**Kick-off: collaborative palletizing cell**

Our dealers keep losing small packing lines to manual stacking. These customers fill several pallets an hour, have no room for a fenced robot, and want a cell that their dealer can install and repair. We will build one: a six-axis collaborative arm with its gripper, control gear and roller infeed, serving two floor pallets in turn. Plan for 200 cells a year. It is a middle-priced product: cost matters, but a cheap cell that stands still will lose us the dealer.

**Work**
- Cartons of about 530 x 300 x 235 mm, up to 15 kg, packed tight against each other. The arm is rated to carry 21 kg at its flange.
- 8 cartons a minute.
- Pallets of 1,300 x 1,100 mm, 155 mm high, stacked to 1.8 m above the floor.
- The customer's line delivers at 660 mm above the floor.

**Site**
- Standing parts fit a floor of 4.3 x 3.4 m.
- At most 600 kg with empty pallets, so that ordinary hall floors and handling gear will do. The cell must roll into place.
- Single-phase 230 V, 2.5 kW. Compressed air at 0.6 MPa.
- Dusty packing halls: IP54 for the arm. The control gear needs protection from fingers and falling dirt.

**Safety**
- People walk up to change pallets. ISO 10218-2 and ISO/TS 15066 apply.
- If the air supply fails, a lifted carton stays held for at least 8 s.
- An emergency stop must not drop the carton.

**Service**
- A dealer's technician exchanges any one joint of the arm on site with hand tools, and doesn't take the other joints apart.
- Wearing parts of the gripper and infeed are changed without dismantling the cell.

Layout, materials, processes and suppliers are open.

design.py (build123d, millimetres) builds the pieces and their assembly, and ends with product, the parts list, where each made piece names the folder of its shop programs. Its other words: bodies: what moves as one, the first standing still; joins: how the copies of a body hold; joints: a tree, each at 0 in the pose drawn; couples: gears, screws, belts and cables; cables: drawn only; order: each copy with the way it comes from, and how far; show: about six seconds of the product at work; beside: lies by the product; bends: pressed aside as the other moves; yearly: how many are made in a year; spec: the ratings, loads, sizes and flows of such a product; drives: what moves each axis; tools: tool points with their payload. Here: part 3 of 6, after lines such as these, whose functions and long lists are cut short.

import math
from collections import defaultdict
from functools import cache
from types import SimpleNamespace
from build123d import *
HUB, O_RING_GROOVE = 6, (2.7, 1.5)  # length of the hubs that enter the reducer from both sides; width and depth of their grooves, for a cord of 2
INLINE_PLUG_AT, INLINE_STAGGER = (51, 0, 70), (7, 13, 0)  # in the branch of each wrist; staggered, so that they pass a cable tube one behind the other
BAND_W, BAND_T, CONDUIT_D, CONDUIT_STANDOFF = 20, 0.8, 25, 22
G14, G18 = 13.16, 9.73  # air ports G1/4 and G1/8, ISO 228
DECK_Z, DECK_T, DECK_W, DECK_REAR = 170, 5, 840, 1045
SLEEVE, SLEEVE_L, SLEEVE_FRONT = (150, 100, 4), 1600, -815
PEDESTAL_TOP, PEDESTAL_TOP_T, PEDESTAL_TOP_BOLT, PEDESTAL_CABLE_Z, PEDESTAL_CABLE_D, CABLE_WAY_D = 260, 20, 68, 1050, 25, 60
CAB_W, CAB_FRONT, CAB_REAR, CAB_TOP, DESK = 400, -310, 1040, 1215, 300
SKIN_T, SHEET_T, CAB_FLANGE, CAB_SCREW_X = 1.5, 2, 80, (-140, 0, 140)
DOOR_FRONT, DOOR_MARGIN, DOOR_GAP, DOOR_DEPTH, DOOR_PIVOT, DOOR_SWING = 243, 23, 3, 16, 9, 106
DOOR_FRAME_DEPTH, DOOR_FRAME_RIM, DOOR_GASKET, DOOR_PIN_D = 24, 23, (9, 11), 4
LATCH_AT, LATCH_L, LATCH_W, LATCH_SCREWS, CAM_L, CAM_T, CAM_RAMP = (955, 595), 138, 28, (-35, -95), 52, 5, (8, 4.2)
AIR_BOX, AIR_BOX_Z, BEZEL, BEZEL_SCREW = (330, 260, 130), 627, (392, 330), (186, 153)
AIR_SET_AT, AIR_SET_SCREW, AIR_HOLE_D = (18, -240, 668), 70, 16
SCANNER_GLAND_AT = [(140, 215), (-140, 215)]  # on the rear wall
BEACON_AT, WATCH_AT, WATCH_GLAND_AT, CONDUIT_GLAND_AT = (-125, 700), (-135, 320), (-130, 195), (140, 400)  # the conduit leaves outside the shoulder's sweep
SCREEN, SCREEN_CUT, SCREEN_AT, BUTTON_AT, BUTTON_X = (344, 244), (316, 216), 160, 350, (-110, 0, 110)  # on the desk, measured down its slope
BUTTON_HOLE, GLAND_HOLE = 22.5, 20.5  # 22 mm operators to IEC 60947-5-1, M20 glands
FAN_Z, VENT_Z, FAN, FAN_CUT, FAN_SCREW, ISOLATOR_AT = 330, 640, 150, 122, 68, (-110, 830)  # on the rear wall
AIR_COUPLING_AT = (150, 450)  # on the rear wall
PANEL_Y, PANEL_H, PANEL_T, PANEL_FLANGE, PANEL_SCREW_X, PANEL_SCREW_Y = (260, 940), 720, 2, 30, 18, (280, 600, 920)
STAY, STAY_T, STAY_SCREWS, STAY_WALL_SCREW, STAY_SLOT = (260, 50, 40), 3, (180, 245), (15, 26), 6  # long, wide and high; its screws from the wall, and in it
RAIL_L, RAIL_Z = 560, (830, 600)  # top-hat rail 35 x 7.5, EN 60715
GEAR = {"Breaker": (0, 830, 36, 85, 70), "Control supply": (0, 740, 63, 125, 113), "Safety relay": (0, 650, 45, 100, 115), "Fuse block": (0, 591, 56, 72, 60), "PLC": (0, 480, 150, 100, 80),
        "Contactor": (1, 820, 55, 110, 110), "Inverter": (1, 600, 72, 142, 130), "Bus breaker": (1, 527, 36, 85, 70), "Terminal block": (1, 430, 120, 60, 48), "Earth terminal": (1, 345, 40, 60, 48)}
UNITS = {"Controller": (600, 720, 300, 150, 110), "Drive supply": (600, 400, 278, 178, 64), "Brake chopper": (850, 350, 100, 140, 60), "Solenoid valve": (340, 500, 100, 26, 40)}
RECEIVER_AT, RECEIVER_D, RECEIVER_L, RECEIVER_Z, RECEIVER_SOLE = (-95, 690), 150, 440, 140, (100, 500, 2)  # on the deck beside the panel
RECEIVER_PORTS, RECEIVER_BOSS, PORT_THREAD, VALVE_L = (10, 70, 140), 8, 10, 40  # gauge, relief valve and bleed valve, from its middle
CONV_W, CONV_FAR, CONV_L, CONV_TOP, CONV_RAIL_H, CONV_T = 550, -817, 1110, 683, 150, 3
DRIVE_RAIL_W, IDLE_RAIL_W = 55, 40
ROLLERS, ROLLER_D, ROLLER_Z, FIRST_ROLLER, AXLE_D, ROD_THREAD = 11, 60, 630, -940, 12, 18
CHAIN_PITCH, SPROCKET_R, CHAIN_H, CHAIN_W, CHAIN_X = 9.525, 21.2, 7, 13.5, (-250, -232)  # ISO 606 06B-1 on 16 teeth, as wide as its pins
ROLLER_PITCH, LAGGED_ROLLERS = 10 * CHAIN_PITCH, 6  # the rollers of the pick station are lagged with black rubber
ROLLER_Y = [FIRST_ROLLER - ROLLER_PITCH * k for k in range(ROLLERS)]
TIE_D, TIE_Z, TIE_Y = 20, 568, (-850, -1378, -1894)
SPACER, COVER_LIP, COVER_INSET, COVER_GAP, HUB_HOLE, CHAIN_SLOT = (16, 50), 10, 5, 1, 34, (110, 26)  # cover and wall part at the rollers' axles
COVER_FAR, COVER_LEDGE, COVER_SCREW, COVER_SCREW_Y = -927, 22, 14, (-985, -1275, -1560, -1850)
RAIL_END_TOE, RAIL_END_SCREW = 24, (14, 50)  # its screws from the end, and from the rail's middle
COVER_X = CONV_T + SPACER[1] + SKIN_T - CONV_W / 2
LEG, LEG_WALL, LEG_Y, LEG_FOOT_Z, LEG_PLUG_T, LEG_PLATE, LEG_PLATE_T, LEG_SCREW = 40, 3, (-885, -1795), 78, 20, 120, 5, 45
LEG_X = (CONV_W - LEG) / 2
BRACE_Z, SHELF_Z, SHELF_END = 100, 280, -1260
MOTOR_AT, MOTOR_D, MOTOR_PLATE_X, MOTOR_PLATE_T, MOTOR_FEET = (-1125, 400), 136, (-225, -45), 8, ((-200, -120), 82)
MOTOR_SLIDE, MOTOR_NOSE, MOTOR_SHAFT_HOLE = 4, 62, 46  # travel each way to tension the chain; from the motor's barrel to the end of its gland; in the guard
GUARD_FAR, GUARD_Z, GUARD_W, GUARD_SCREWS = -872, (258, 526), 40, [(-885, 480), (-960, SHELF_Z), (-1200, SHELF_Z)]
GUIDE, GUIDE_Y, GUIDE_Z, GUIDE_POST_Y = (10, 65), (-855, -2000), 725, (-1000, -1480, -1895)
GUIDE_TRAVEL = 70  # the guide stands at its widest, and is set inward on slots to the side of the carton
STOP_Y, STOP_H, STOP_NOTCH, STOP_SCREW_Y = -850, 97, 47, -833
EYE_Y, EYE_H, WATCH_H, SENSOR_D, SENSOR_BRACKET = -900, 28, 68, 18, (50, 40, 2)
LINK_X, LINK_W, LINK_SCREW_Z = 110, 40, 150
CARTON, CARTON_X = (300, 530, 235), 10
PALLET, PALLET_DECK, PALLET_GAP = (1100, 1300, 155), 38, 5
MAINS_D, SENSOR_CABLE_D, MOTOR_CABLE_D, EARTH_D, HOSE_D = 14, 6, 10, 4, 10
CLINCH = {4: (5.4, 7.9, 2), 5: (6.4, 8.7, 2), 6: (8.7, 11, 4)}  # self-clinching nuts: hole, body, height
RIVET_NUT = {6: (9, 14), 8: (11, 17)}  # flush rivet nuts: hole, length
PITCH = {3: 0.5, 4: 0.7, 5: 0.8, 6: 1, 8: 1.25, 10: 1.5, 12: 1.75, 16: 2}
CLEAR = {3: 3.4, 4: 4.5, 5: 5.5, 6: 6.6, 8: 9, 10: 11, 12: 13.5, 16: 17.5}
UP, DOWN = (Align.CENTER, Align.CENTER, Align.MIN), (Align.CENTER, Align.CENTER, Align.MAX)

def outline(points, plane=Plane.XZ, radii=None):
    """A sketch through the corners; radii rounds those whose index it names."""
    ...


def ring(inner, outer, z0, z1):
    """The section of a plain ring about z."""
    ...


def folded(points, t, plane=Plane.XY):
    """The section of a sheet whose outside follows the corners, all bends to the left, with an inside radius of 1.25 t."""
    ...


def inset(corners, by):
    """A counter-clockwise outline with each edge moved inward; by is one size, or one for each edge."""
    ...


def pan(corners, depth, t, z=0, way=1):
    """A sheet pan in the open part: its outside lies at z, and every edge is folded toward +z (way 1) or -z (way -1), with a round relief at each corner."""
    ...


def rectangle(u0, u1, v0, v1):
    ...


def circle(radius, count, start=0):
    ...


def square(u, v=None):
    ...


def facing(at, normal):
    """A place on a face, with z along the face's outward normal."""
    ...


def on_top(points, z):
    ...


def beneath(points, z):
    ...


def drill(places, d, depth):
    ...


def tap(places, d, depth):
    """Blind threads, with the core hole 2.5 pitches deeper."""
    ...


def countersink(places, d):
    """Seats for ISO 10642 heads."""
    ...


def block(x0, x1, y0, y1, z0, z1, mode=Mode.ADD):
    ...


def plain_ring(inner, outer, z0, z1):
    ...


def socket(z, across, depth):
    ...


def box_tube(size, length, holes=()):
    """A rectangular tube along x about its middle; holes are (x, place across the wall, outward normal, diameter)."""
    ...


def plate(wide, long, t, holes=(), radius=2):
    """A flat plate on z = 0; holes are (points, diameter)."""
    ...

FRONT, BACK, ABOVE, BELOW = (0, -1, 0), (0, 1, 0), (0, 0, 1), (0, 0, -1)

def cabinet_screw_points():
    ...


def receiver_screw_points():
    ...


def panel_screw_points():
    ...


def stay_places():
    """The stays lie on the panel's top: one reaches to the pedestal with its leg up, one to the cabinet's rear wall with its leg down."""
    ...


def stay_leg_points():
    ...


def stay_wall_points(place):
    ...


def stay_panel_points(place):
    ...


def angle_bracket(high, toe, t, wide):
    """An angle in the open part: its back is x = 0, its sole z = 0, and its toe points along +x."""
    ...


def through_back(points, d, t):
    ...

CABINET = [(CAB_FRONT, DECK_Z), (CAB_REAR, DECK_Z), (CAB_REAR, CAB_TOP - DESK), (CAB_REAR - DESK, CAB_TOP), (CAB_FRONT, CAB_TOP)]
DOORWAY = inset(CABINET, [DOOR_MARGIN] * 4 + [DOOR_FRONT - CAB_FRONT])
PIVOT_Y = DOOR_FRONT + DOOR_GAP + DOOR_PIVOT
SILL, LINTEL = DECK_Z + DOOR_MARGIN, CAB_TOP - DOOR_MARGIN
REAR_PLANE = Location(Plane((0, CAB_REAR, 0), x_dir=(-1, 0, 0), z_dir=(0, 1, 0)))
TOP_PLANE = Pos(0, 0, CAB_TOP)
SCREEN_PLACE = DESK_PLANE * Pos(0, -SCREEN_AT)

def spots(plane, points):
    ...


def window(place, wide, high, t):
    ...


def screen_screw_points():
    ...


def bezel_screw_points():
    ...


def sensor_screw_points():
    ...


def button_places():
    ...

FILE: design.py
@cache
def make_cabinet_hood():
    """Top, desk and rear wall in one strip."""
    with BuildPart() as part:
        extrude(folded([(CAB_REAR - CAB_FLANGE, DECK_Z), *CABINET[1:]], SHEET_T, Plane.YZ), CAB_W / 2 - SKIN_T, both=True)
        window(TOP_PLANE, PEDESTAL_TOP + 6, PEDESTAL_TOP + 6, SHEET_T)
        window(SCREEN_PLACE, *SCREEN_CUT, SHEET_T)
        drill(spots(SCREEN_PLACE, screen_screw_points()) + spots(TOP_PLANE * Pos(*WATCH_AT), sensor_screw_points()), CLINCH[4][0], SHEET_T)
        drill(button_places() + spots(TOP_PLANE, [BEACON_AT]) + spots(REAR_PLANE, [ISOLATOR_AT]), BUTTON_HOLE, SHEET_T)
        drill(spots(TOP_PLANE, [WATCH_GLAND_AT]) + spots(REAR_PLANE, [AIR_COUPLING_AT, *SCANNER_GLAND_AT]), GLAND_HOLE, SHEET_T)
        drill(spots(TOP_PLANE, [CONDUIT_GLAND_AT]), 32.5, SHEET_T)
        for z in (FAN_Z, VENT_Z):
            window(REAR_PLANE * Pos(0, z), FAN_CUT, FAN_CUT, SHEET_T)
            drill(spots(REAR_PLANE * Pos(0, z), square(FAN_SCREW)), CLINCH[4][0], SHEET_T)
        drill(beneath(cabinet_screw_points()[3:], DECK_Z) + [facing(p, FRONT) for p in stay_wall_points(stay_places()[1])], CLEAR[5], SHEET_T)
    return part.part


def pivot_places(outward):
    """Where the door's axis leaves a pan whose rims lie so far outside the doorway."""
    return [facing((PIVOT_Y, SILL - outward, DOOR_PIVOT), FRONT), facing((PIVOT_Y, LINTEL + outward, DOOR_PIVOT), BACK)]


def latch_screw_points():
    return [(LATCH_AT[0], LATCH_AT[1] + v) for v in LATCH_SCREWS]


@cache
def make_left_door():
    with BuildPart() as part:
        pan(inset(DOORWAY, DOOR_GAP), DOOR_DEPTH, SHEET_T)
        for place, inward in zip(pivot_places(-DOOR_GAP), (1, -1)):  # ears that carry the hinge pins
            ear = Plane.XZ.offset(-place.position.Y)
            extrude(outline(rectangle(PIVOT_Y - DOOR_PIVOT + SHEET_T + 0.5, PIVOT_Y, 2.25 * SHEET_T, DOOR_DEPTH), ear), SHEET_T, dir=(0, inward, 0))
        drill(pivot_places(-DOOR_GAP), CLINCH[5][0], SHEET_T)
        drill(beneath([LATCH_AT], 0), GLAND_HOLE, SHEET_T)
        drill(beneath(latch_screw_points(), 0), CLEAR[4], SHEET_T)
    return part.part


@cache
def make_left_door_frame():
    """A pan behind the doorway that carries the pivots and the gasket, and that the latch catches behind"""
    with BuildPart() as part:
        pan(inset(DOORWAY, -DOOR_GAP), DOOR_FRAME_DEPTH, SKIN_T, DOOR_FRAME_DEPTH + SKIN_T, -1)
        extrude(outline(inset(DOORWAY, DOOR_FRAME_RIM), Plane.XY.offset(DOOR_FRAME_DEPTH)), SKIN_T, mode=Mode.SUBTRACT)
        drill(pivot_places(DOOR_GAP), DOOR_PIN_D + 0.2, SKIN_T)
    return part.part


def mirrored(piece):
    with BuildPart() as part:
        mirror(piece, Plane.XY)
    return part.part


@cache
def make_right_door():
    return mirrored(make_left_door())


@cache
def make_right_door_frame():
    return mirrored(make_left_door_frame())


@cache
def make_door_gasket():
    with BuildPart() as part:
        extrude(outline(inset(DOORWAY, 0.5), Plane.XY), DOOR_GASKET[1])
        extrude(outline(inset(DOORWAY, 0.5 + DOOR_GASKET[0]), Plane.XY), DOOR_GASKET[1], mode=Mode.SUBTRACT)
    return part.part


@cache
def make_hinge_pin():
    with BuildPart() as part:
        revolve(outline([(0, -14), (DOOR_PIN_D / 2, -14, 0.6), (DOOR_PIN_D / 2, -4), (2.5, -4), (2.5, 0), (3.4, 0), (3.4, 4), (0, 4)]), Axis.Z)
        socket(4, 3, 2.5)
    return part.part


@cache
def make_hinge_spacer():
    return plain_ring(DOOR_PIN_D / 2 + 0.1, 4.5, 0, 2 * DOOR_GAP - SKIN_T)


# The latch is drawn with z out of the door and y up.
CAM_Z = -DOOR_FRAME_DEPTH - SKIN_T


@cache
def make_latch_case():
    with BuildPart() as part:
        with BuildSketch():
            with Locations((0, 25 - LATCH_L / 2)):
                RectangleRounded(LATCH_W, LATCH_L, 8)
        extrude(amount=6)
        Cylinder(10, -CAM_Z - 0.1, align=DOWN)
        drill(on_top([(0, 0)], 6), 12.1, 40)
        drill(beneath([(0, v) for v in LATCH_SCREWS], 0), 4, 5)
    return part.part


@cache
def make_latch_handle():
    with BuildPart() as part:
        with BuildSketch(Plane.XY.offset(6.1)):
            with Locations((0, -44)):
                SlotOverall(108, 18, rotation=90)
        extrude(amount=7)
        with Locations((0, 0, 6.1)):
            Cylinder(6, 6.1 - CAM_Z, align=DOWN)
        block(-4, 4, -4, 4, CAM_Z, CAM_Z - CAM_T + 0.2)
        drill(beneath([(0, 0)], CAM_Z - CAM_T + 0.2), 5, 11)
    return part.part


@cache
def make_latch_cam():
    """Its ramps draw the door onto the gasket"""
    half, root, tip = 10, 15, CAM_L - 10
    ramp = lambda side: [(side * (half - CAM_RAMP[0]), CAM_T), (side * half, CAM_T - CAM_RAMP[1]), (side * half, 0), (0, 0), (0, CAM_T)]
    with BuildPart() as part:
        with BuildSketch():
            Circle(half)
            Rectangle(root, 2 * half, align=(Align.MIN, Align.CENTER))
            Rectangle(8.2, 8.2, mode=Mode.SUBTRACT)
        extrude(amount=CAM_T)
        for side in (-1, 1):
            extrude(outline(ramp(side), Plane.YZ.offset(root)), tip - root, dir=(1, 0, 0))
        revolve(outline(ramp(1), Plane.YZ.offset(tip)), Axis((tip, 0, 0), (0, 0, -1)), 180)
    return part.part


AIR_SET_X, AIR_SET_Z = AIR_SET_AT[0], AIR_SET_AT[2] - AIR_BOX_Z
AIR_HOLES = [(-146, AIR_SET_Z - 60), (142, AIR_SET_Z - 60)]


@cache
def make_air_box():
    with BuildPart() as part:
        pan(rectangle(-AIR_BOX[0] / 2, AIR_BOX[0] / 2, -AIR_BOX[1] / 2, AIR_BOX[1] / 2), AIR_BOX[2], SHEET_T, -AIR_BOX[2])
        drill(beneath([(AIR_SET_X + side * AIR_SET_SCREW, AIR_SET_Z + 50) for side in (-1, 1)], -AIR_BOX[2]), CLEAR[5], SHEET_T)
        drill(beneath(AIR_HOLES, -AIR_BOX[2]), AIR_HOLE_D, SHEET_T)
    return part.part


@cache
def make_air_box_bezel():
    with BuildPart() as part:
        add(plate(*BEZEL, SHEET_T, [(bezel_screw_points(), CLEAR[4])]))
        window(Pos(0, 0, SHEET_T), AIR_BOX[0] - 2 * SHEET_T, AIR_BOX[1] - 2 * SHEET_T, SHEET_T)
    return part.part


# The air set is drawn about its port axis, x along it, z up; its bracket lies at the back.
AIR_BACK, AIR_UNIT = CAB_FRONT + AIR_BOX[2] - SHEET_T - AIR_SET_AT[1], 42


@cache
def make_air_set_body():
    with BuildPart() as part:
        for side in (-1, 1):
            block(side * AIR_UNIT - 35, side * AIR_UNIT + 35, -32, 32, -28, 28)
        block(-10, 10, -24, AIR_BACK, -22, 22)
        block(-AIR_SET_SCREW - 10, AIR_SET_SCREW + 10, AIR_BACK - 3, AIR_BACK, 0, 60)
        with Locations((-AIR_UNIT, 0, 28)):
            Cylinder(19, 44, align=UP)
        with Locations((AIR_UNIT, 0, 28)):
            Cylinder(13, 20, align=UP)
        with Locations(Location((AIR_UNIT + 35, 0, 0), (0, 90, 0))):
            Cylinder(10, 22, align=UP)
        drill([facing((side * AIR_SET_SCREW, AIR_BACK, 50), BACK) for side in (-1, 1)], CLEAR[5], 3)
    return part.part


@cache
def make_air_set_bowl():
    with BuildPart() as part:
        revolve(outline([(0, 0), (30, 0), (30, -18), (27, -18), (27, -120), (6, -120), (6, -134), (0, -134)], radii={4: 16}), Axis.Z)
        for x, y in circle(24, 6):  # sight slots in the bowl's guard
            with BuildSketch(Plane((x, y, -62), x_dir=(0, 0, 1), z_dir=(x, y, 0))):
                SlotOverall(68, 9)
            extrude(amount=4, mode=Mode.SUBTRACT)
    return part.part


@cache
def make_air_set_gauge():
    with BuildPart() as part:
        revolve(outline([(0, 0), (6, 0), (6, 10), (21, 10), (21, 30, 1), (18, 30), (18, 28), (0, 28)]), Axis.Z)
    return part.part

@cache
def make_air_set_valve():
    with BuildPart() as part:
        revolve(outline([(0, 0), (9, 0), (9, 10), (14, 10, 1), (14, 44, 1), (9, 44), (9, 56), (0, 56)]), Axis.Z)
    return part.part


def operator(head):
    """A 22 mm panel device: its head's outline stands on z = 0, its thread and contact block lie behind."""
    with BuildPart() as part:
        revolve(outline([(0, -48), (10, -48), (10, -16), (11, -16), (11, 0), *head]), Axis.Z)
    return part.part


@cache
def make_stop_button():
    return operator([(15, 0), (15, 10), (10, 10), (10, 18), (20, 18), (20, 28, 4), (0, 30)])


@cache
def make_push_button():
    return operator([(15, 0), (15, 10, 1), (11, 10), (11, 12), (0, 12)])


@cache
def make_beacon():
    return operator([(25, 0), (25, 28, 2), (21, 28), (21, 46, 5), (0, 46)])


@cache
def make_isolator():
    with BuildPart() as part:
        add(operator([(30, 0), (30, 10, 2), (0, 10)]))
        block(-6, 6, -24, 24, 10, 30)
    return part.part


def gland(d, bore, high):
    with BuildPart() as part:
        revolve(outline([(bore / 2, -10), (d / 2, -10), (d / 2, 0), (0.75 * d, 0), (0.75 * d, 6), (0.6 * d, 6), (0.6 * d, 9), (0.75 * d, 9), (0.75 * d, high, 0.2 * d), (bore / 2, high)]), Axis.Z)
    return part.part


@cache
def make_cable_gland(cable_d):
    return gland(20, cable_d + 0.1, 32)


@cache
def make_air_coupling():
    with BuildPart() as part:
        revolve(outline([(5, -24), (10, -24), (10, 0), (13, 0), (13, 8, 1), (6, 8), (6, 30, 1), (3.6, 30), (3.6, -10), (5, -10)]), Axis.Z)
    return part.part


@cache
def make_conduit_gland():
    return gland(32, CONDUIT_D + 0.1, 36)


def panel_mounted(size, cut, front, behind, screw_points):
    with BuildPart() as part:
        add(plate(*size, front, [(screw_points, CLEAR[4])], 5))
        Box(cut[0] - 2, cut[1] - 2, behind, align=DOWN)
    return part.part


@cache
def make_touch_screen():
    with BuildPart() as part:
        add(panel_mounted(SCREEN, SCREEN_CUT, 6, 42, screen_screw_points()))
        window(Pos(0, 0, 6), 294, 166, 1)
    return part.part


def louvred(behind):
    with BuildPart() as part:
        add(panel_mounted((FAN, FAN), (FAN_CUT, FAN_CUT), 6, behind, square(FAN_SCREW)))
        for k in range(-3, 4):
            window(Pos(0, 15 * k, 6), FAN_CUT - 14, 8, behind + 6)
    return part.part


@cache
def make_filter_fan():
    return louvred(62)


@cache
def make_outlet_filter():
    return louvred(20)


@cache
def make_mains_plug():
    with BuildPart() as part:
        block(-14, 22, -18, 18, 0, 44)
        fillet(part.edges().filter_by(Axis.Z), 6)
        for y, z in ((-8, 15), (8, 15), (0, 31)):  # live, neutral and earth
            block(-32, -14, y - 1, y + 1, z - 4, z + 4)
    return part.part


def rail_screw_points(z):
    return [(sum(PANEL_Y) / 2 + k * (RAIL_L / 2 - 15), z) for k in (-1, 0, 1)]


def unit_screw_points(name):
    _, _, long, high, _ = UNITS[name]
    return square(long / 2 + 8, high / 2 - 12) if high > 60 else [(side * (long / 2 + 8), 0) for side in (-1, 1)]


PANEL_WAYS, PANEL_WAY_D = [(320, 715), (880, 480), (400, 300)], 50


@cache
def make_electrical_panel():
    """A pan, drawn like the doors; its lower flange is screwed to the deck and its upper one to two stays"""
    units = [(UNITS[name][0] + u, UNITS[name][1] + v) for name in UNITS for u, v in unit_screw_points(name)]
    with BuildPart() as part:
        pan(rectangle(*PANEL_Y, DECK_Z, DECK_Z + PANEL_H), PANEL_FLANGE, PANEL_T)
        drill(beneath(units + [p for z in RAIL_Z for p in rail_screw_points(z)], 0), CLINCH[4][0], PANEL_T)
        drill(beneath(PANEL_WAYS, 0), PANEL_WAY_D, PANEL_T)
        drill([facing((y, DECK_Z, x), FRONT) for x, y in panel_screw_points()], CLEAR[5], PANEL_T)
        drill([facing((y, DECK_Z + PANEL_H, x), BACK) for place in stay_places() for x, y in stay_panel_points(place)], CLINCH[5][0], PANEL_T)
    return part.part


@cache
def make_panel_stay():
    long, wide, high = STAY
    with BuildPart() as part:
        angle_bracket(high, long, STAY_T, wide)
        through_back(stay_leg_points(), CLEAR[5], STAY_T)
        with BuildSketch():
            with Locations(*[(x, 0) for x in STAY_SCREWS]):
                SlotCenterToCenter(STAY_SLOT, CLEAR[5])
        extrude(amount=STAY_T, mode=Mode.SUBTRACT)
    return part.part


@cache
def make_din_rail():
    half = [(13.5, 0), (13.5, 6.5), (17.5, 6.5), (17.5, 7.5), (12.5, 7.5), (12.5, 1)]
    with BuildPart() as part:
        extrude(outline(half + [(-v, w) for v, w in half[::-1]], Plane.YZ), RAIL_L / 2, both=True)
        drill(beneath([(y - sum(PANEL_Y) / 2, 0) for y, _ in rail_screw_points(0)], 0), CLEAR[4], 1)
    return part.part


@cache
def make_control_gear(name):
    """A device with its sprung catches behind the rail's lips and a terminal step at top and bottom"""
    _, _, wide, high, deep = GEAR[name]
    half = [(17.5, 7.5), (17.5, 6.5), (16.9, 6.5), (17.7, 4), (18.7, 4), (18.7, 20), (20.5, 20), (20.5, 3), (high / 2, 3), (high / 2, 0.7 * deep), (0.3 * high, 0.7 * deep), (0.3 * high, deep)]
    with BuildPart() as part:
        extrude(outline(half + [(-v, w) for v, w in half[::-1]], Plane.YZ), wide / 2, both=True)
    return part.part


@cache
def make_panel_unit(name):
    """A cased unit on its mounting flange"""
    _, _, long, high, deep = UNITS[name]
    with BuildPart() as part:
        add(plate(long + 30, high, 2, [(unit_screw_points(name), CLEAR[4])]))
        Box(long, high, deep, align=UP)
    return part.part


def receiver_ports():
    """The faces of the bosses for gauge, relief valve and bleed valve on top, and for the drain at the lowest point."""
    out = RECEIVER_D / 2 + RECEIVER_BOSS
    return on_top([(0, y) for y in RECEIVER_PORTS], RECEIVER_Z + out) + [Pos(0, 0, RECEIVER_Z - out) * Rot(180, 0, 0)]


@cache
def make_air_receiver():
    """Lies along y on two saddles; its inlet, with non-return valve and pressure switch, and its outlet stand on top"""
    r, half = RECEIVER_D / 2, RECEIVER_L / 2
    with BuildPart() as part:
        add(plate(*RECEIVER_SOLE, [([(0, y - RECEIVER_AT[1]) for _, y in receiver_screw_points()], CLEAR[5]), ([(0, 0)], 2 * AIR_HOLE_D)]))
        for side in (-1, 1):
            block(-40, 40, side * half / 2 - 3, side * half / 2 + 3, 0, RECEIVER_Z - r + 20)
            with Locations((0, side * 40 - half / 2, RECEIVER_Z)):
                Cylinder(12, r + 30, align=UP)
        block(-15, 15, -half / 2 - 75, -half / 2 - 48, RECEIVER_Z + r - 5, RECEIVER_Z + r + 26)
        revolve(outline([(0, -half), (r, -half), (r, half), (0, half)], Plane.XY.offset(RECEIVER_Z), {1: 35, 2: 35}), Axis((0, 0, RECEIVER_Z), (0, 1, 0)))
        with Locations(*receiver_ports()):
            Cylinder(12, 2 * RECEIVER_BOSS, align=DOWN)
        drill(receiver_ports(), G14, PORT_THREAD + 3)
    return part.part


def port_stud():
    """A thread G1/4 under its hexagon, in the open part."""
    Cylinder(G14 / 2, PORT_THREAD, align=DOWN)
    with BuildSketch() as hexagon:
        RegularPolygon(8.5, 6, major_radius=False)
    extrude(hexagon.sketch, 8)


@cache
def make_receiver_gauge():
    """Its dial faces the left door"""
    with BuildPart() as part:
        port_stud()
        Cylinder(6, 24, align=UP)
        with Locations(Location((0, 0, 42), (0, 90, 0))):
            Cylinder(25, 26)
        drill([facing((-13, 0, 42), (-1, 0, 0))], 45, 2)
    return part.part


@cache
def make_relief_valve():
    with BuildPart() as part:
        port_stud()
        revolve(outline([(0, 8), (8, 8), (8, 38, 1), (4, 38), (4, 42), (7, 42), (7, 48, 1), (0, 48)]), Axis.Z)
        drill([facing((8, 0, 16), (1, 0, 0))], 6, 16)
    return part.part


@cache
def make_ball_valve(silencer):
    """It stands shut, with its lever across and toward the left door; silencer is that part's length"""
    with BuildPart() as part:
        port_stud()
        revolve(outline([(0, 8), (10, 8), (10, VALVE_L - 10, 1), (8, VALVE_L - 10), (8, VALVE_L + silencer, 1), (0, VALVE_L + silencer)]), Axis.Z)
        with Locations(facing((0, 0, VALVE_L / 2), (-1, 0, 0))):
            Cylinder(4, 14, align=UP)
        block(-19, -13, -6, 22, VALVE_L / 2 - 5, VALVE_L / 2 + 5)
    return part.part


def sensor_bracket(height):
    wide, toe, t = SENSOR_BRACKET
    with BuildPart() as part:
        angle_bracket(height + 22, toe, t, wide)
        through_back([(0, height)], SENSOR_D + 0.5, t)
        drill(beneath(sensor_screw_points(), 0), CLEAR[4], t)
    return part.part


@cache
def make_tall_sensor_bracket():
    return sensor_bracket(WATCH_H)


@cache
def make_low_sensor_bracket():
    return sensor_bracket(EYE_H)


@cache
def make_photo_sensor():
    with BuildPart() as part:
        revolve(outline([(0, -40), (7, -40), (7, -30), (SENSOR_D / 2, -30), (SENSOR_D / 2, 0), (12, 0), (12, 12, 1), (0, 12)]), Axis.Z)
    return part.part


# ================================================================ conveyor
# The rails are drawn like the cabinet's sides: x along the conveyor, y up, z across from the web's outside.
CONV_NEAR, RAIL_BOTTOM, RAIL_SCREW = CONV_FAR - CONV_L, CONV_TOP - CONV_RAIL_H, LEG / 2
LEG_TOP = RAIL_BOTTOM - LEG_PLATE_T
LEG_TUBE = (LEG, LEG, LEG_WALL)
SHELF_START = LEG_Y[0] - LEG / 2


def rail_bolt_points():
    return [(y, ROLLER_Z) for y in ROLLER_Y] + [(y, TIE_Z) for y in TIE_Y]


def rail_end_screw_points():
    return [(y, CONV_TOP - CONV_RAIL_H / 2 + k * RAIL_END_SCREW[1]) for y in (CONV_NEAR + RAIL_END_SCREW[0], CONV_FAR - RAIL_END_SCREW[0]) for k in (-1, 1)]


def rail_nut_places(side):
    """(thread, places) of the nuts in a rail; side is 1 for the drive rail."""
    top = lambda ys, across=RAIL_SCREW: [facing((y, CONV_TOP, side * across), BACK) for y in ys]
    legs = [facing((y + k * LEG_SCREW, RAIL_BOTTOM, side * RAIL_SCREW), FRONT) for y in LEG_Y for k in (-1, 1)]
    drive_side = [(4, top(EYE_Y + y for _, y in sensor_screw_points())), (5, top(COVER_SCREW_Y, COVER_SCREW)), (5, beneath(rail_end_screw_points(), 0))]
    return [(6, legs), (6, top([STOP_SCREW_Y])), *(drive_side if side > 0 else [(6, top(GUIDE_POST_Y))])]


def rail_holes(side):
    drill([facing((y, z, 0), (0, 0, -side)) for y, z in rail_bolt_points()], CLEAR[8], CONV_T)
    for d, places in rail_nut_places(side):
        drill(places, CLINCH[d][0], CONV_T)


@cache
def make_drive_rail():
    """The left rail, a channel round the chains; over them its upper flange is only a ledge for the cover."""
    slot, chain_z = ROLLER_Y[0] + (MOTOR_AT[0] - ROLLER_Y[0]) * (ROLLER_Z - RAIL_BOTTOM) / (ROLLER_Z - MOTOR_AT[1]), CONV_W / 2 + CHAIN_X[0]
    with BuildPart() as part:
        extrude(folded([(RAIL_BOTTOM, DRIVE_RAIL_W), (RAIL_BOTTOM, 0), (CONV_TOP, 0), (CONV_TOP, DRIVE_RAIL_W)], CONV_T, Plane.YZ.offset(CONV_NEAR + COVER_INSET)), CONV_L - 2 * COVER_INSET)
        extrude(outline(rectangle(CONV_NEAR, COVER_FAR, COVER_LEDGE, DRIVE_RAIL_W), Plane.XZ.offset(-CONV_TOP), {1: 5}), CONV_T, mode=Mode.SUBTRACT)
        with BuildSketch(Plane.XZ.offset(-RAIL_BOTTOM - CONV_T)):
            with Locations((slot, chain_z)):
                RectangleRounded(*CHAIN_SLOT, 5)
        extrude(amount=CONV_T, mode=Mode.SUBTRACT)
        rail_holes(1)
    return part.part


@cache
def make_idle_rail():
    with BuildPart() as part:
        pan(rectangle(CONV_NEAR, CONV_FAR, RAIL_BOTTOM, CONV_TOP), IDLE_RAIL_W, CONV_T, 0, -1)
        rail_holes(-1)
    return part.part


@cache
def make_rail_end():
    """Shuts an end of the drive rail; its toe lies on the web."""
    with BuildPart() as part:
        angle_bracket(DRIVE_RAIL_W + SHEET_T, RAIL_END_TOE, SHEET_T, CONV_RAIL_H - COVER_GAP)
        drill(beneath([(RAIL_END_SCREW[0], k * RAIL_END_SCREW[1]) for k in (-1, 1)], 0), CLEAR[5], SHEET_T)
    return part.part


@cache
def make_chain_cover():
    """The drive rail's top and the upper third of its inner side."""
    top = CONV_TOP + SKIN_T
    with BuildPart() as part:
        extrude(folded([(top, 2 * CONV_T - DRIVE_RAIL_W), (top, 0), (ROLLER_Z + COVER_GAP, 0)], SKIN_T, Plane.YZ.offset(CONV_NEAR + COVER_INSET)), COVER_FAR - CONV_NEAR - COVER_INSET)
        drill(on_top([(y, ROLLER_Z) for y in ROLLER_Y], 0), HUB_HOLE, SKIN_T)
        drill([facing((y, top, COVER_SCREW - CONV_W / 2 - COVER_X), BACK) for y in COVER_SCREW_Y], CLEAR[5], SKIN_T)
    return part.part


@cache
def make_chain_wall():
    """Closes the drive rail under the cover, so that no finger reaches the chains"""
    top, bottom = CONV_TOP - CONV_T - COVER_GAP, RAIL_BOTTOM + CONV_T + COVER_GAP
    with BuildPart() as part:
        extrude(folded([(top, 0), (bottom, 0), (bottom, -COVER_LIP)], SKIN_T, Plane.YZ.offset(CONV_NEAR + COVER_INSET)), CONV_L - 2 * COVER_INSET)
        block(CONV_NEAR, FIRST_ROLLER + HUB_HOLE / 2, ROLLER_Z, top, -SKIN_T, 0, Mode.SUBTRACT)
        drill(on_top([(y, ROLLER_Z) for y in ROLLER_Y], 0), HUB_HOLE, SKIN_T)
        drill(on_top([(y, TIE_Z) for y in TIE_Y], 0), CLEAR[8], SKIN_T)
    return part.part


@cache
def make_cover_spacer():
    return plain_ring(4.2, SPACER[0] / 2, 0, SPACER[1])


def tapped_rod(d, start):
    end = CONV_W / 2 - CONV_T
    with BuildPart() as part:
        with Locations((0, 0, start)):
            Cylinder(d / 2, end - start, align=UP)
        tap(on_top([(0, 0)], end) + beneath([(0, 0)], start), 8, ROD_THREAD)
    return part.part


@cache
def make_tie_rod():
    return tapped_rod(TIE_D, COVER_X)


@cache
def make_roller_axle():
    return tapped_rod(AXLE_D, CONV_T - CONV_W / 2)


@cache
def make_roller():
    """Steel roller with a double sprocket, whose teeth are not drawn"""
    left, right, r, bore = DRIVE_RAIL_W + 2 - CONV_W / 2, CONV_W / 2 - IDLE_RAIL_W - 2, ROLLER_D / 2, AXLE_D / 2 + 0.03
    wheels = [corner for x in CHAIN_X for corner in ((15, x - 2.6), (SPROCKET_R, x - 2.6), (SPROCKET_R, x + 2.6), (15, x + 2.6))]
    with BuildPart() as part:
        revolve(outline([(bore, CHAIN_X[0] - 10), (15, CHAIN_X[0] - 10), *wheels, (15, left), (r, left, 2), (r, right, 2), (bore, right), (bore, right - 15), (r - 2, right - 15), (r - 2, left + 15), (bore, left + 15)]), Axis.Z)
    return part.part


def chain(span):
    with BuildPart() as part:
        with BuildSketch():
            SlotCenterToCenter(span, 2 * (SPROCKET_R + CHAIN_H))
            SlotCenterToCenter(span, 2 * SPROCKET_R + 0.04, mode=Mode.SUBTRACT)
        extrude(amount=CHAIN_W / 2, both=True)
    return part.part


@cache
def make_roller_chain():
    return chain(ROLLER_PITCH)


@cache
def make_drive_chain():
    return chain(math.dist(MOTOR_AT, (ROLLER_Y[0], ROLLER_Z)))


# The gearmotor is drawn along z, which lies across the conveyor; y is up.
MOTOR_SOLE = SHELF_Z + LEG / 2 + MOTOR_PLATE_T - MOTOR_AT[1]


def motor_foot_points():
    return [(x, side * MOTOR_FEET[1]) for x in MOTOR_FEET[0] for side in (-1, 1)]


@cache
def make_gearmotor():
    r, start = MOTOR_D / 2, MOTOR_PLATE_X[0]
    with BuildPart() as part:
        revolve(outline([(0, start + 40), (11.05, start + 40), (11.05, start), (36, start), (r, start + 14), (r, -105), (r + 6, -105), (r + 6, -93), (r - 3, -93), (r - 3, 12), (r + 2, 12), (r + 2, 85), (0, 85)], radii={11: 22}), Axis.Z)
        block(-52, 52, MOTOR_SOLE, -30, start + 14, -106)
        block(-MOTOR_FEET[1] - 15, MOTOR_FEET[1] + 15, MOTOR_SOLE, MOTOR_SOLE + 10, start + 12, -106)
        block(r - 14, r + 40, -40, 40, -80, 0)
        with Locations((0, 0, -40)):
            with PolarLocations(r - 2, 18):
                Box(8, 3, 96)
        with Locations(facing((r + 40, 0, -40), (1, 0, 0))):
            Cylinder(12, MOTOR_NOSE - 40, align=UP)
        drill([facing((r + MOTOR_NOSE, 0, -40), (1, 0, 0))], MOTOR_CABLE_D + 0.1, MOTOR_NOSE - 40)
        with BuildSketch(Plane.XZ.offset(-MOTOR_SOLE)):
            with Locations(*[(y, x) for x, y in motor_foot_points()]):
                SlotCenterToCenter(2 * MOTOR_SLIDE, CLEAR[8])
        extrude(amount=-10, mode=Mode.SUBTRACT)
    return part.part


@cache
def make_gearmotor_shaft():
    with BuildPart() as part:
        revolve(ring(0, 11, CHAIN_X[0] - 6, MOTOR_PLATE_X[0] + 39.9), Axis.Z)
        block(8, 13.5, -3, 3, CHAIN_X[0] - 4, CHAIN_X[0] + 18)  # key to DIN 6885, 6 x 6
    return part.part


@cache
def make_motor_sprocket():
    with BuildPart() as part:
        revolve(outline([(10.99, -2.6), (SPROCKET_R, -2.6), (SPROCKET_R, 2.6), (18, 2.6), (18, 20), (10.99, 20)]), Axis.Z)
        block(8, 13.8, -3.01, 3.01, -3, 20, Mode.SUBTRACT)
    return part.part


@cache
def make_leg():
    return box_tube(LEG_TUBE, LEG_TOP - LEG_FOOT_Z, [(GUARD_SCREWS[0][1] - (LEG_TOP + LEG_FOOT_Z) / 2, 0, ABOVE, RIVET_NUT[6][0])])


@cache
def make_brace():
    return box_tube(LEG_TUBE, 2 * LEG_X - LEG, [(side * LINK_X, 0, ABOVE, RIVET_NUT[6][0]) for side in (-1, 1)])


@cache
def make_stretcher():
    return box_tube(LEG_TUBE, LEG_Y[0] - LEG_Y[1] - LEG, [(0, 0, BELOW, 5)])


@cache
def make_shelf_arm():
    return box_tube(LEG_TUBE, SHELF_START - SHELF_END, [(y - (SHELF_START + SHELF_END) / 2, 0, side, RIVET_NUT[6][0]) for y, _ in GUARD_SCREWS[1:] for side in (FRONT, BACK)])


@cache
def make_leg_plate():
    return plate(LEG, LEG_PLATE, LEG_PLATE_T, [([(0, k * LEG_SCREW) for k in (-1, 1)], CLEAR[6])])


@cache
def make_leg_plug():
    return plate(LEG, LEG, LEG_PLUG_T, [([(0, 0)], 16)], 2 * LEG_WALL)


MOTOR_PLATE_MIDDLE = (sum(MOTOR_PLATE_X) / 2, (LEG_Y[0] + SHELF_END + LEG / 2) / 2)


@cache
def make_motor_plate():
    feet = [(x - MOTOR_PLATE_MIDDLE[0], MOTOR_AT[0] + y - MOTOR_PLATE_MIDDLE[1]) for x, y in motor_foot_points()]
    return plate(MOTOR_PLATE_X[1] - MOTOR_PLATE_X[0], LEG_Y[0] - SHELF_END, MOTOR_PLATE_T, [(feet, 8)], 4)


@cache
def make_levelling_foot():
    with BuildPart() as part:
        revolve(outline([(0, 0), (48, 0), (48, 10), (40, 18), (14, 24), (14, 32), (8, 32), (8, 110, 1), (0, 110)]), Axis.Z)
    return part.part


@cache
def make_chain_guard():
    x, y = -CONV_W / 2 - SKIN_T, SHELF_END - 4
    with BuildPart() as part:
        extrude(folded([(x, GUARD_FAR), (x, y), (x + GUARD_W, y)], SKIN_T, Plane.XY.offset(GUARD_Z[0])), GUARD_Z[1] - GUARD_Z[0])
        drill([facing((x, *spot), (-1, 0, 0)) for spot in GUARD_SCREWS], CLEAR[6], SKIN_T)
    return part.part


@cache
def make_guard_back():
    """Closes the drive chain in on the motor's side; drawn like the rails"""
    near, far, ledge = SHELF_END + LEG + 5, SHELF_START - 5, SHELF_Z + LEG / 2 + 5
    with BuildPart() as part:
        extrude(outline([(near, GUARD_Z[0]), (far, GUARD_Z[0]), (far, ledge), (GUARD_FAR, ledge), (GUARD_FAR, GUARD_Z[1]), (SHELF_END, GUARD_Z[1]), (SHELF_END, ledge), (near, ledge)], Plane.XY), SKIN_T)
        drill(beneath([MOTOR_AT], 0), MOTOR_SHAFT_HOLE, SKIN_T)
        drill(beneath(GUARD_SCREWS[1:], 0), CLEAR[6], SKIN_T)
    return part.part


@cache
def make_side_guide():
    """z runs across the conveyor from the face that the cartons touch."""
    with BuildPart() as part:
        block(*GUIDE_Y, -GUIDE[1] / 2, GUIDE[1] / 2, 0, GUIDE[0])
        drill(beneath([(y, 0) for y in GUIDE_POST_Y], 0), CLEAR[6], GUIDE[0])
        countersink(beneath([(y, 0) for y in GUIDE_POST_Y], 0), 6)
    return part.part


@cache
def make_guide_bracket():
    with BuildPart() as part:
        angle_bracket(GUIDE_Z - CONV_TOP + 18, IDLE_RAIL_W + GUIDE_TRAVEL, CONV_T, 40)
        through_back([(0, GUIDE_Z - CONV_TOP)], CLINCH[6][0], CONV_T)
        with BuildSketch():
            with Locations((IDLE_RAIL_W - RAIL_SCREW + GUIDE_TRAVEL / 2, 0)):
                SlotCenterToCenter(GUIDE_TRAVEL, CLEAR[6])
        extrude(amount=CONV_T, mode=Mode.SUBTRACT)
    return part.part


@cache
def make_end_stop():
    with BuildPart() as part:
        angle_bracket(STOP_H, CONV_FAR - STOP_Y, CONV_T, CONV_W)
        block(0, CONV_T, CONV_W / 2 - STOP_NOTCH, CONV_W / 2, 22, STOP_H, Mode.SUBTRACT)
        drill(beneath([(STOP_SCREW_Y - STOP_Y, side * LEG_X) for side in (-1, 1)], 0), CLEAR[6], CONV_T)
    return part.part


@cache
def make_conveyor_link():
    with BuildPart() as part:
        angle_bracket(LINK_SCREW_Z + 14 - BRACE_Z - LEG / 2, SLEEVE_FRONT - LEG_Y[0] + LEG / 2, CONV_T, LINK_W)
        through_back([(0, LINK_SCREW_Z - BRACE_Z - LEG / 2)], CLEAR[6], CONV_T)
        drill(beneath([(SLEEVE_FRONT - LEG_Y[0], 0)], 0), CLEAR[6], CONV_T)
    return part.part


# ================================================================ the work
@cache
def make_carton():
    with BuildPart() as part:
        Box(*CARTON, align=UP)
        window(Pos(0, 0, CARTON[2]), 3, CARTON[1], 2)
    return part.part


@cache
def make_pallet():
    """Nestable nine-leg pallet with four fields of diagonal lattice."""
    wide, long, high = PALLET
    legs = [(a * (wide / 2 - 100), b * (long / 2 - 100)) for a in (-1, 0, 1) for b in (-1, 0, 1)]
    cells = [(52 * a, 58 * b) for a in range(-3, 4) for b in range(-4, 5) if (a + b) % 2]
    with BuildSketch(Plane.XY.offset(high - PALLET_DECK)) as deck:
        RectangleRounded(wide, long, 40)
        with Locations(*square(wide / 4 - 28, long / 4 - 22)):
            with Locations(*[(x, y) for x, y in cells if abs(y) < 200 or abs(x) < 100]):
                Polygon((-43, 0), (0, -48), (43, 0), (0, 48), mode=Mode.SUBTRACT)
    with BuildPart() as leg:
        with BuildSketch(Plane.XY.offset(high)):
            RectangleRounded(150, 150, 30)
        extrude(amount=-high, taper=7)
    with BuildPart() as hollow:
        with BuildSketch(Plane.XY.offset(high)):
            RectangleRounded(138, 138, 24)
        extrude(amount=6 - high, taper=7)
    with BuildPart() as part:
        extrude(deck.sketch, PALLET_DECK)
        with Locations(*legs):
            add(leg.part)
            add(hollow.part, mode=Mode.SUBTRACT)
    return part.part


# ================================================================ where every copy goes, and in which order
PIECES, PLACES, BODIES = {}, defaultdict(list), defaultdict(list, frame=[])
JOINS, JOINTS, COUPLES, DRIVES, CABLES, ORDER = [], [], [], [], [], []
WHITE, GREY, BLUE, YELLOW = "#e9ebe6 paint", "#d3d7cf paint", "#2f9be6 plastic", "#ffd400 paint"
X, Y, Z = Vector(1, 0, 0), Vector(0, 1, 0), Vector(0, 0, 1)


def xyz(v):
    return [round(c, 4) + 0.0 for c in Vector(v)]


def frame(origin, z, x):
    return Location(Plane(origin, x_dir=x, z_dir=z))


def point(place, *at):
    return (place * Pos(*at)).position


def way(place, *along):
    return point(place, *along) - place.position


def made(name, material, finish, **more):
    PIECES[name] = {"folder": name.lower().replace(" ", "_"), "material": material, "finish": finish, **more}
    return name


def bought(name, what, finish=None, grams=None, **more):
    PIECES[name] = {"bought": what, **({"finish": finish} if finish else {}), **({"grams": grams} if grams else {}), **more}
    return name


def thread(male, d, start, end, pitch=None):
    return {"male": male, "d": d, "pitch": pitch or PITCH[d], "from": xyz(start), "to": xyz(end)}


def copies(piece, body, *places):
    """Records copies of a piece on a body, and gives their names."""
    names = [f"{piece}-{len(PLACES[piece]) + k + 1}" for k in range(len(places))]
    PLACES[piece] += places
    BODIES[body] += names
    return names


def step(steps, names, source=None, travel=0):
    steps.append({"put": names, **({"from": xyz(source), "travel": round(travel)} if source is not None else {})})
    return names


def put(steps, piece, body, place, source=None, travel=0):
    return step(steps, copies(piece, body, place), source, travel)[0]


def detour(fitted, *moves):
    """Turns a step's straight way in into several moves, from its place outward."""
    del fitted["from"], fitted["travel"]
    fitted["path"] = [xyz(move) for move in moves]


def group(steps, name, inside, source=None, travel=0):
    steps.append({"group": name, "steps": inside})
    step(steps, ["@" + name], source, travel)


def screws(steps, kind, d, length, body, places, deep=0, sealing=False):
    """Screws that all go in along their own axes, which are parallel; deep is the depth of the wells that they lie in."""
    standard, finish = {"Cap": ("ISO4762", "blackened steel"), "Button": ("ISO7380", "zinc steel"), "Countersunk": ("ISO10642", "zinc steel")}[kind]
    if sealing:
        piece = bought(f"Sealing {kind.lower()} screw M{d}x{length}", f"{kind.lower()} head screw M{d} x {length} with a sealing ring under its head", finish, threads=[thread(True, d, (0, 0, 0), (0, 0, -length))])
    else:
        piece = bought(f"{kind} screw M{d}x{length}", f"{standard} M{d}x{length}", finish)
    return step(steps, copies(piece, body, *places), way(places[0], 0, 0, 1), length + deep + 2)


def clinch_nuts(steps, d, body, sheet, t, places):
    """Nuts pressed into the far side of a sheet; places lie on the side that the screws come from."""
    names = copies(bought(f"Clinch nut M{d}", f"CLINCH M{d}", "zinc steel"), body, *(place * Pos(0, 0, -t) * Rot(180, 0, 0) for place in places))
    JOINS.extend([name, sheet, "press"] for name in step(steps, names, way(places[0], 0, 0, -1), 6))


def rivet_nuts(steps, d, tube, places):
    long = RIVET_NUT[d][1]
    piece = bought(f"Rivet nut M{d}", f"flush rivet nut M{d} x {long}", "zinc steel", threads=[thread(False, d, (0, 0, 1 - d), (0, 0, -long))])
    JOINS.extend([name, tube, "crimp"] for name in step(steps, copies(piece, "frame", *places), way(places[0], 0, 0, 1), long + 2))


def dowels(steps, size, body, places, holder):
    """Dowels pressed half their length into holder; places lie on its face."""
    name = bought(f"Dowel {size[0]}x{size[1]}", f"ISO2338 {size[0]}x{size[1]}")
    for pin in step(steps, copies(name, body, *(p * Pos(0, 0, -size[1] / 2) for p in places)), way(places[0], 0, 0, 1), size[1]):
        JOINS.append([pin, holder, "press"])


def at(place, spots):
    return [place * spot for spot in spots]


def cable(d, *through, finish="black rubber"):
    CABLES.append({"d": d, "finish": finish, "through": [[body, xyz(p), xyz(Vector(v).normalized())] for body, p, v in through]})


def bearing(steps, size, place, inner_body, outer_body, shaft, source):
    number, bore = size[:2]
    what, grams = f"sealed ball bearing {number}-2RS, {bore} x {size[2]} x {size[3]}", round((size[2] ** 2 - bore ** 2) * size[3] * 0.0021, 1)
    inner = copies(bought(f"Bearing {number} inner ring", what, "steel", grams), inner_body, place)[0]
    outer = copies(bought(f"Bearing {number} outer ring", what, "steel", grams), outer_body, place)[0]
    step(steps, [inner, outer], source, 90)
    JOINS.append([inner, shaft, "press"])


def inline_plug_points():
    """Middles of a wrist's two power plugs and its signal plug."""
    return [Vector(INLINE_PLUG_AT) + Vector(INLINE_STAGGER) * k for k in (-1, 1, 0)]


def o_ring(steps, r, body, place):
    """Stretched over a hub of radius r into the groove that begins at place"""
    bore = round(2 * (r - O_RING_GROOVE[1]))
    steps.append({"put": copies(bought(f"O-ring {bore}x2", f"ORING {bore}x2", material="rubber NBR"), body, place * Pos(0, 0, O_RING_GROOVE[0] / 2)), "in_place": "opened"})
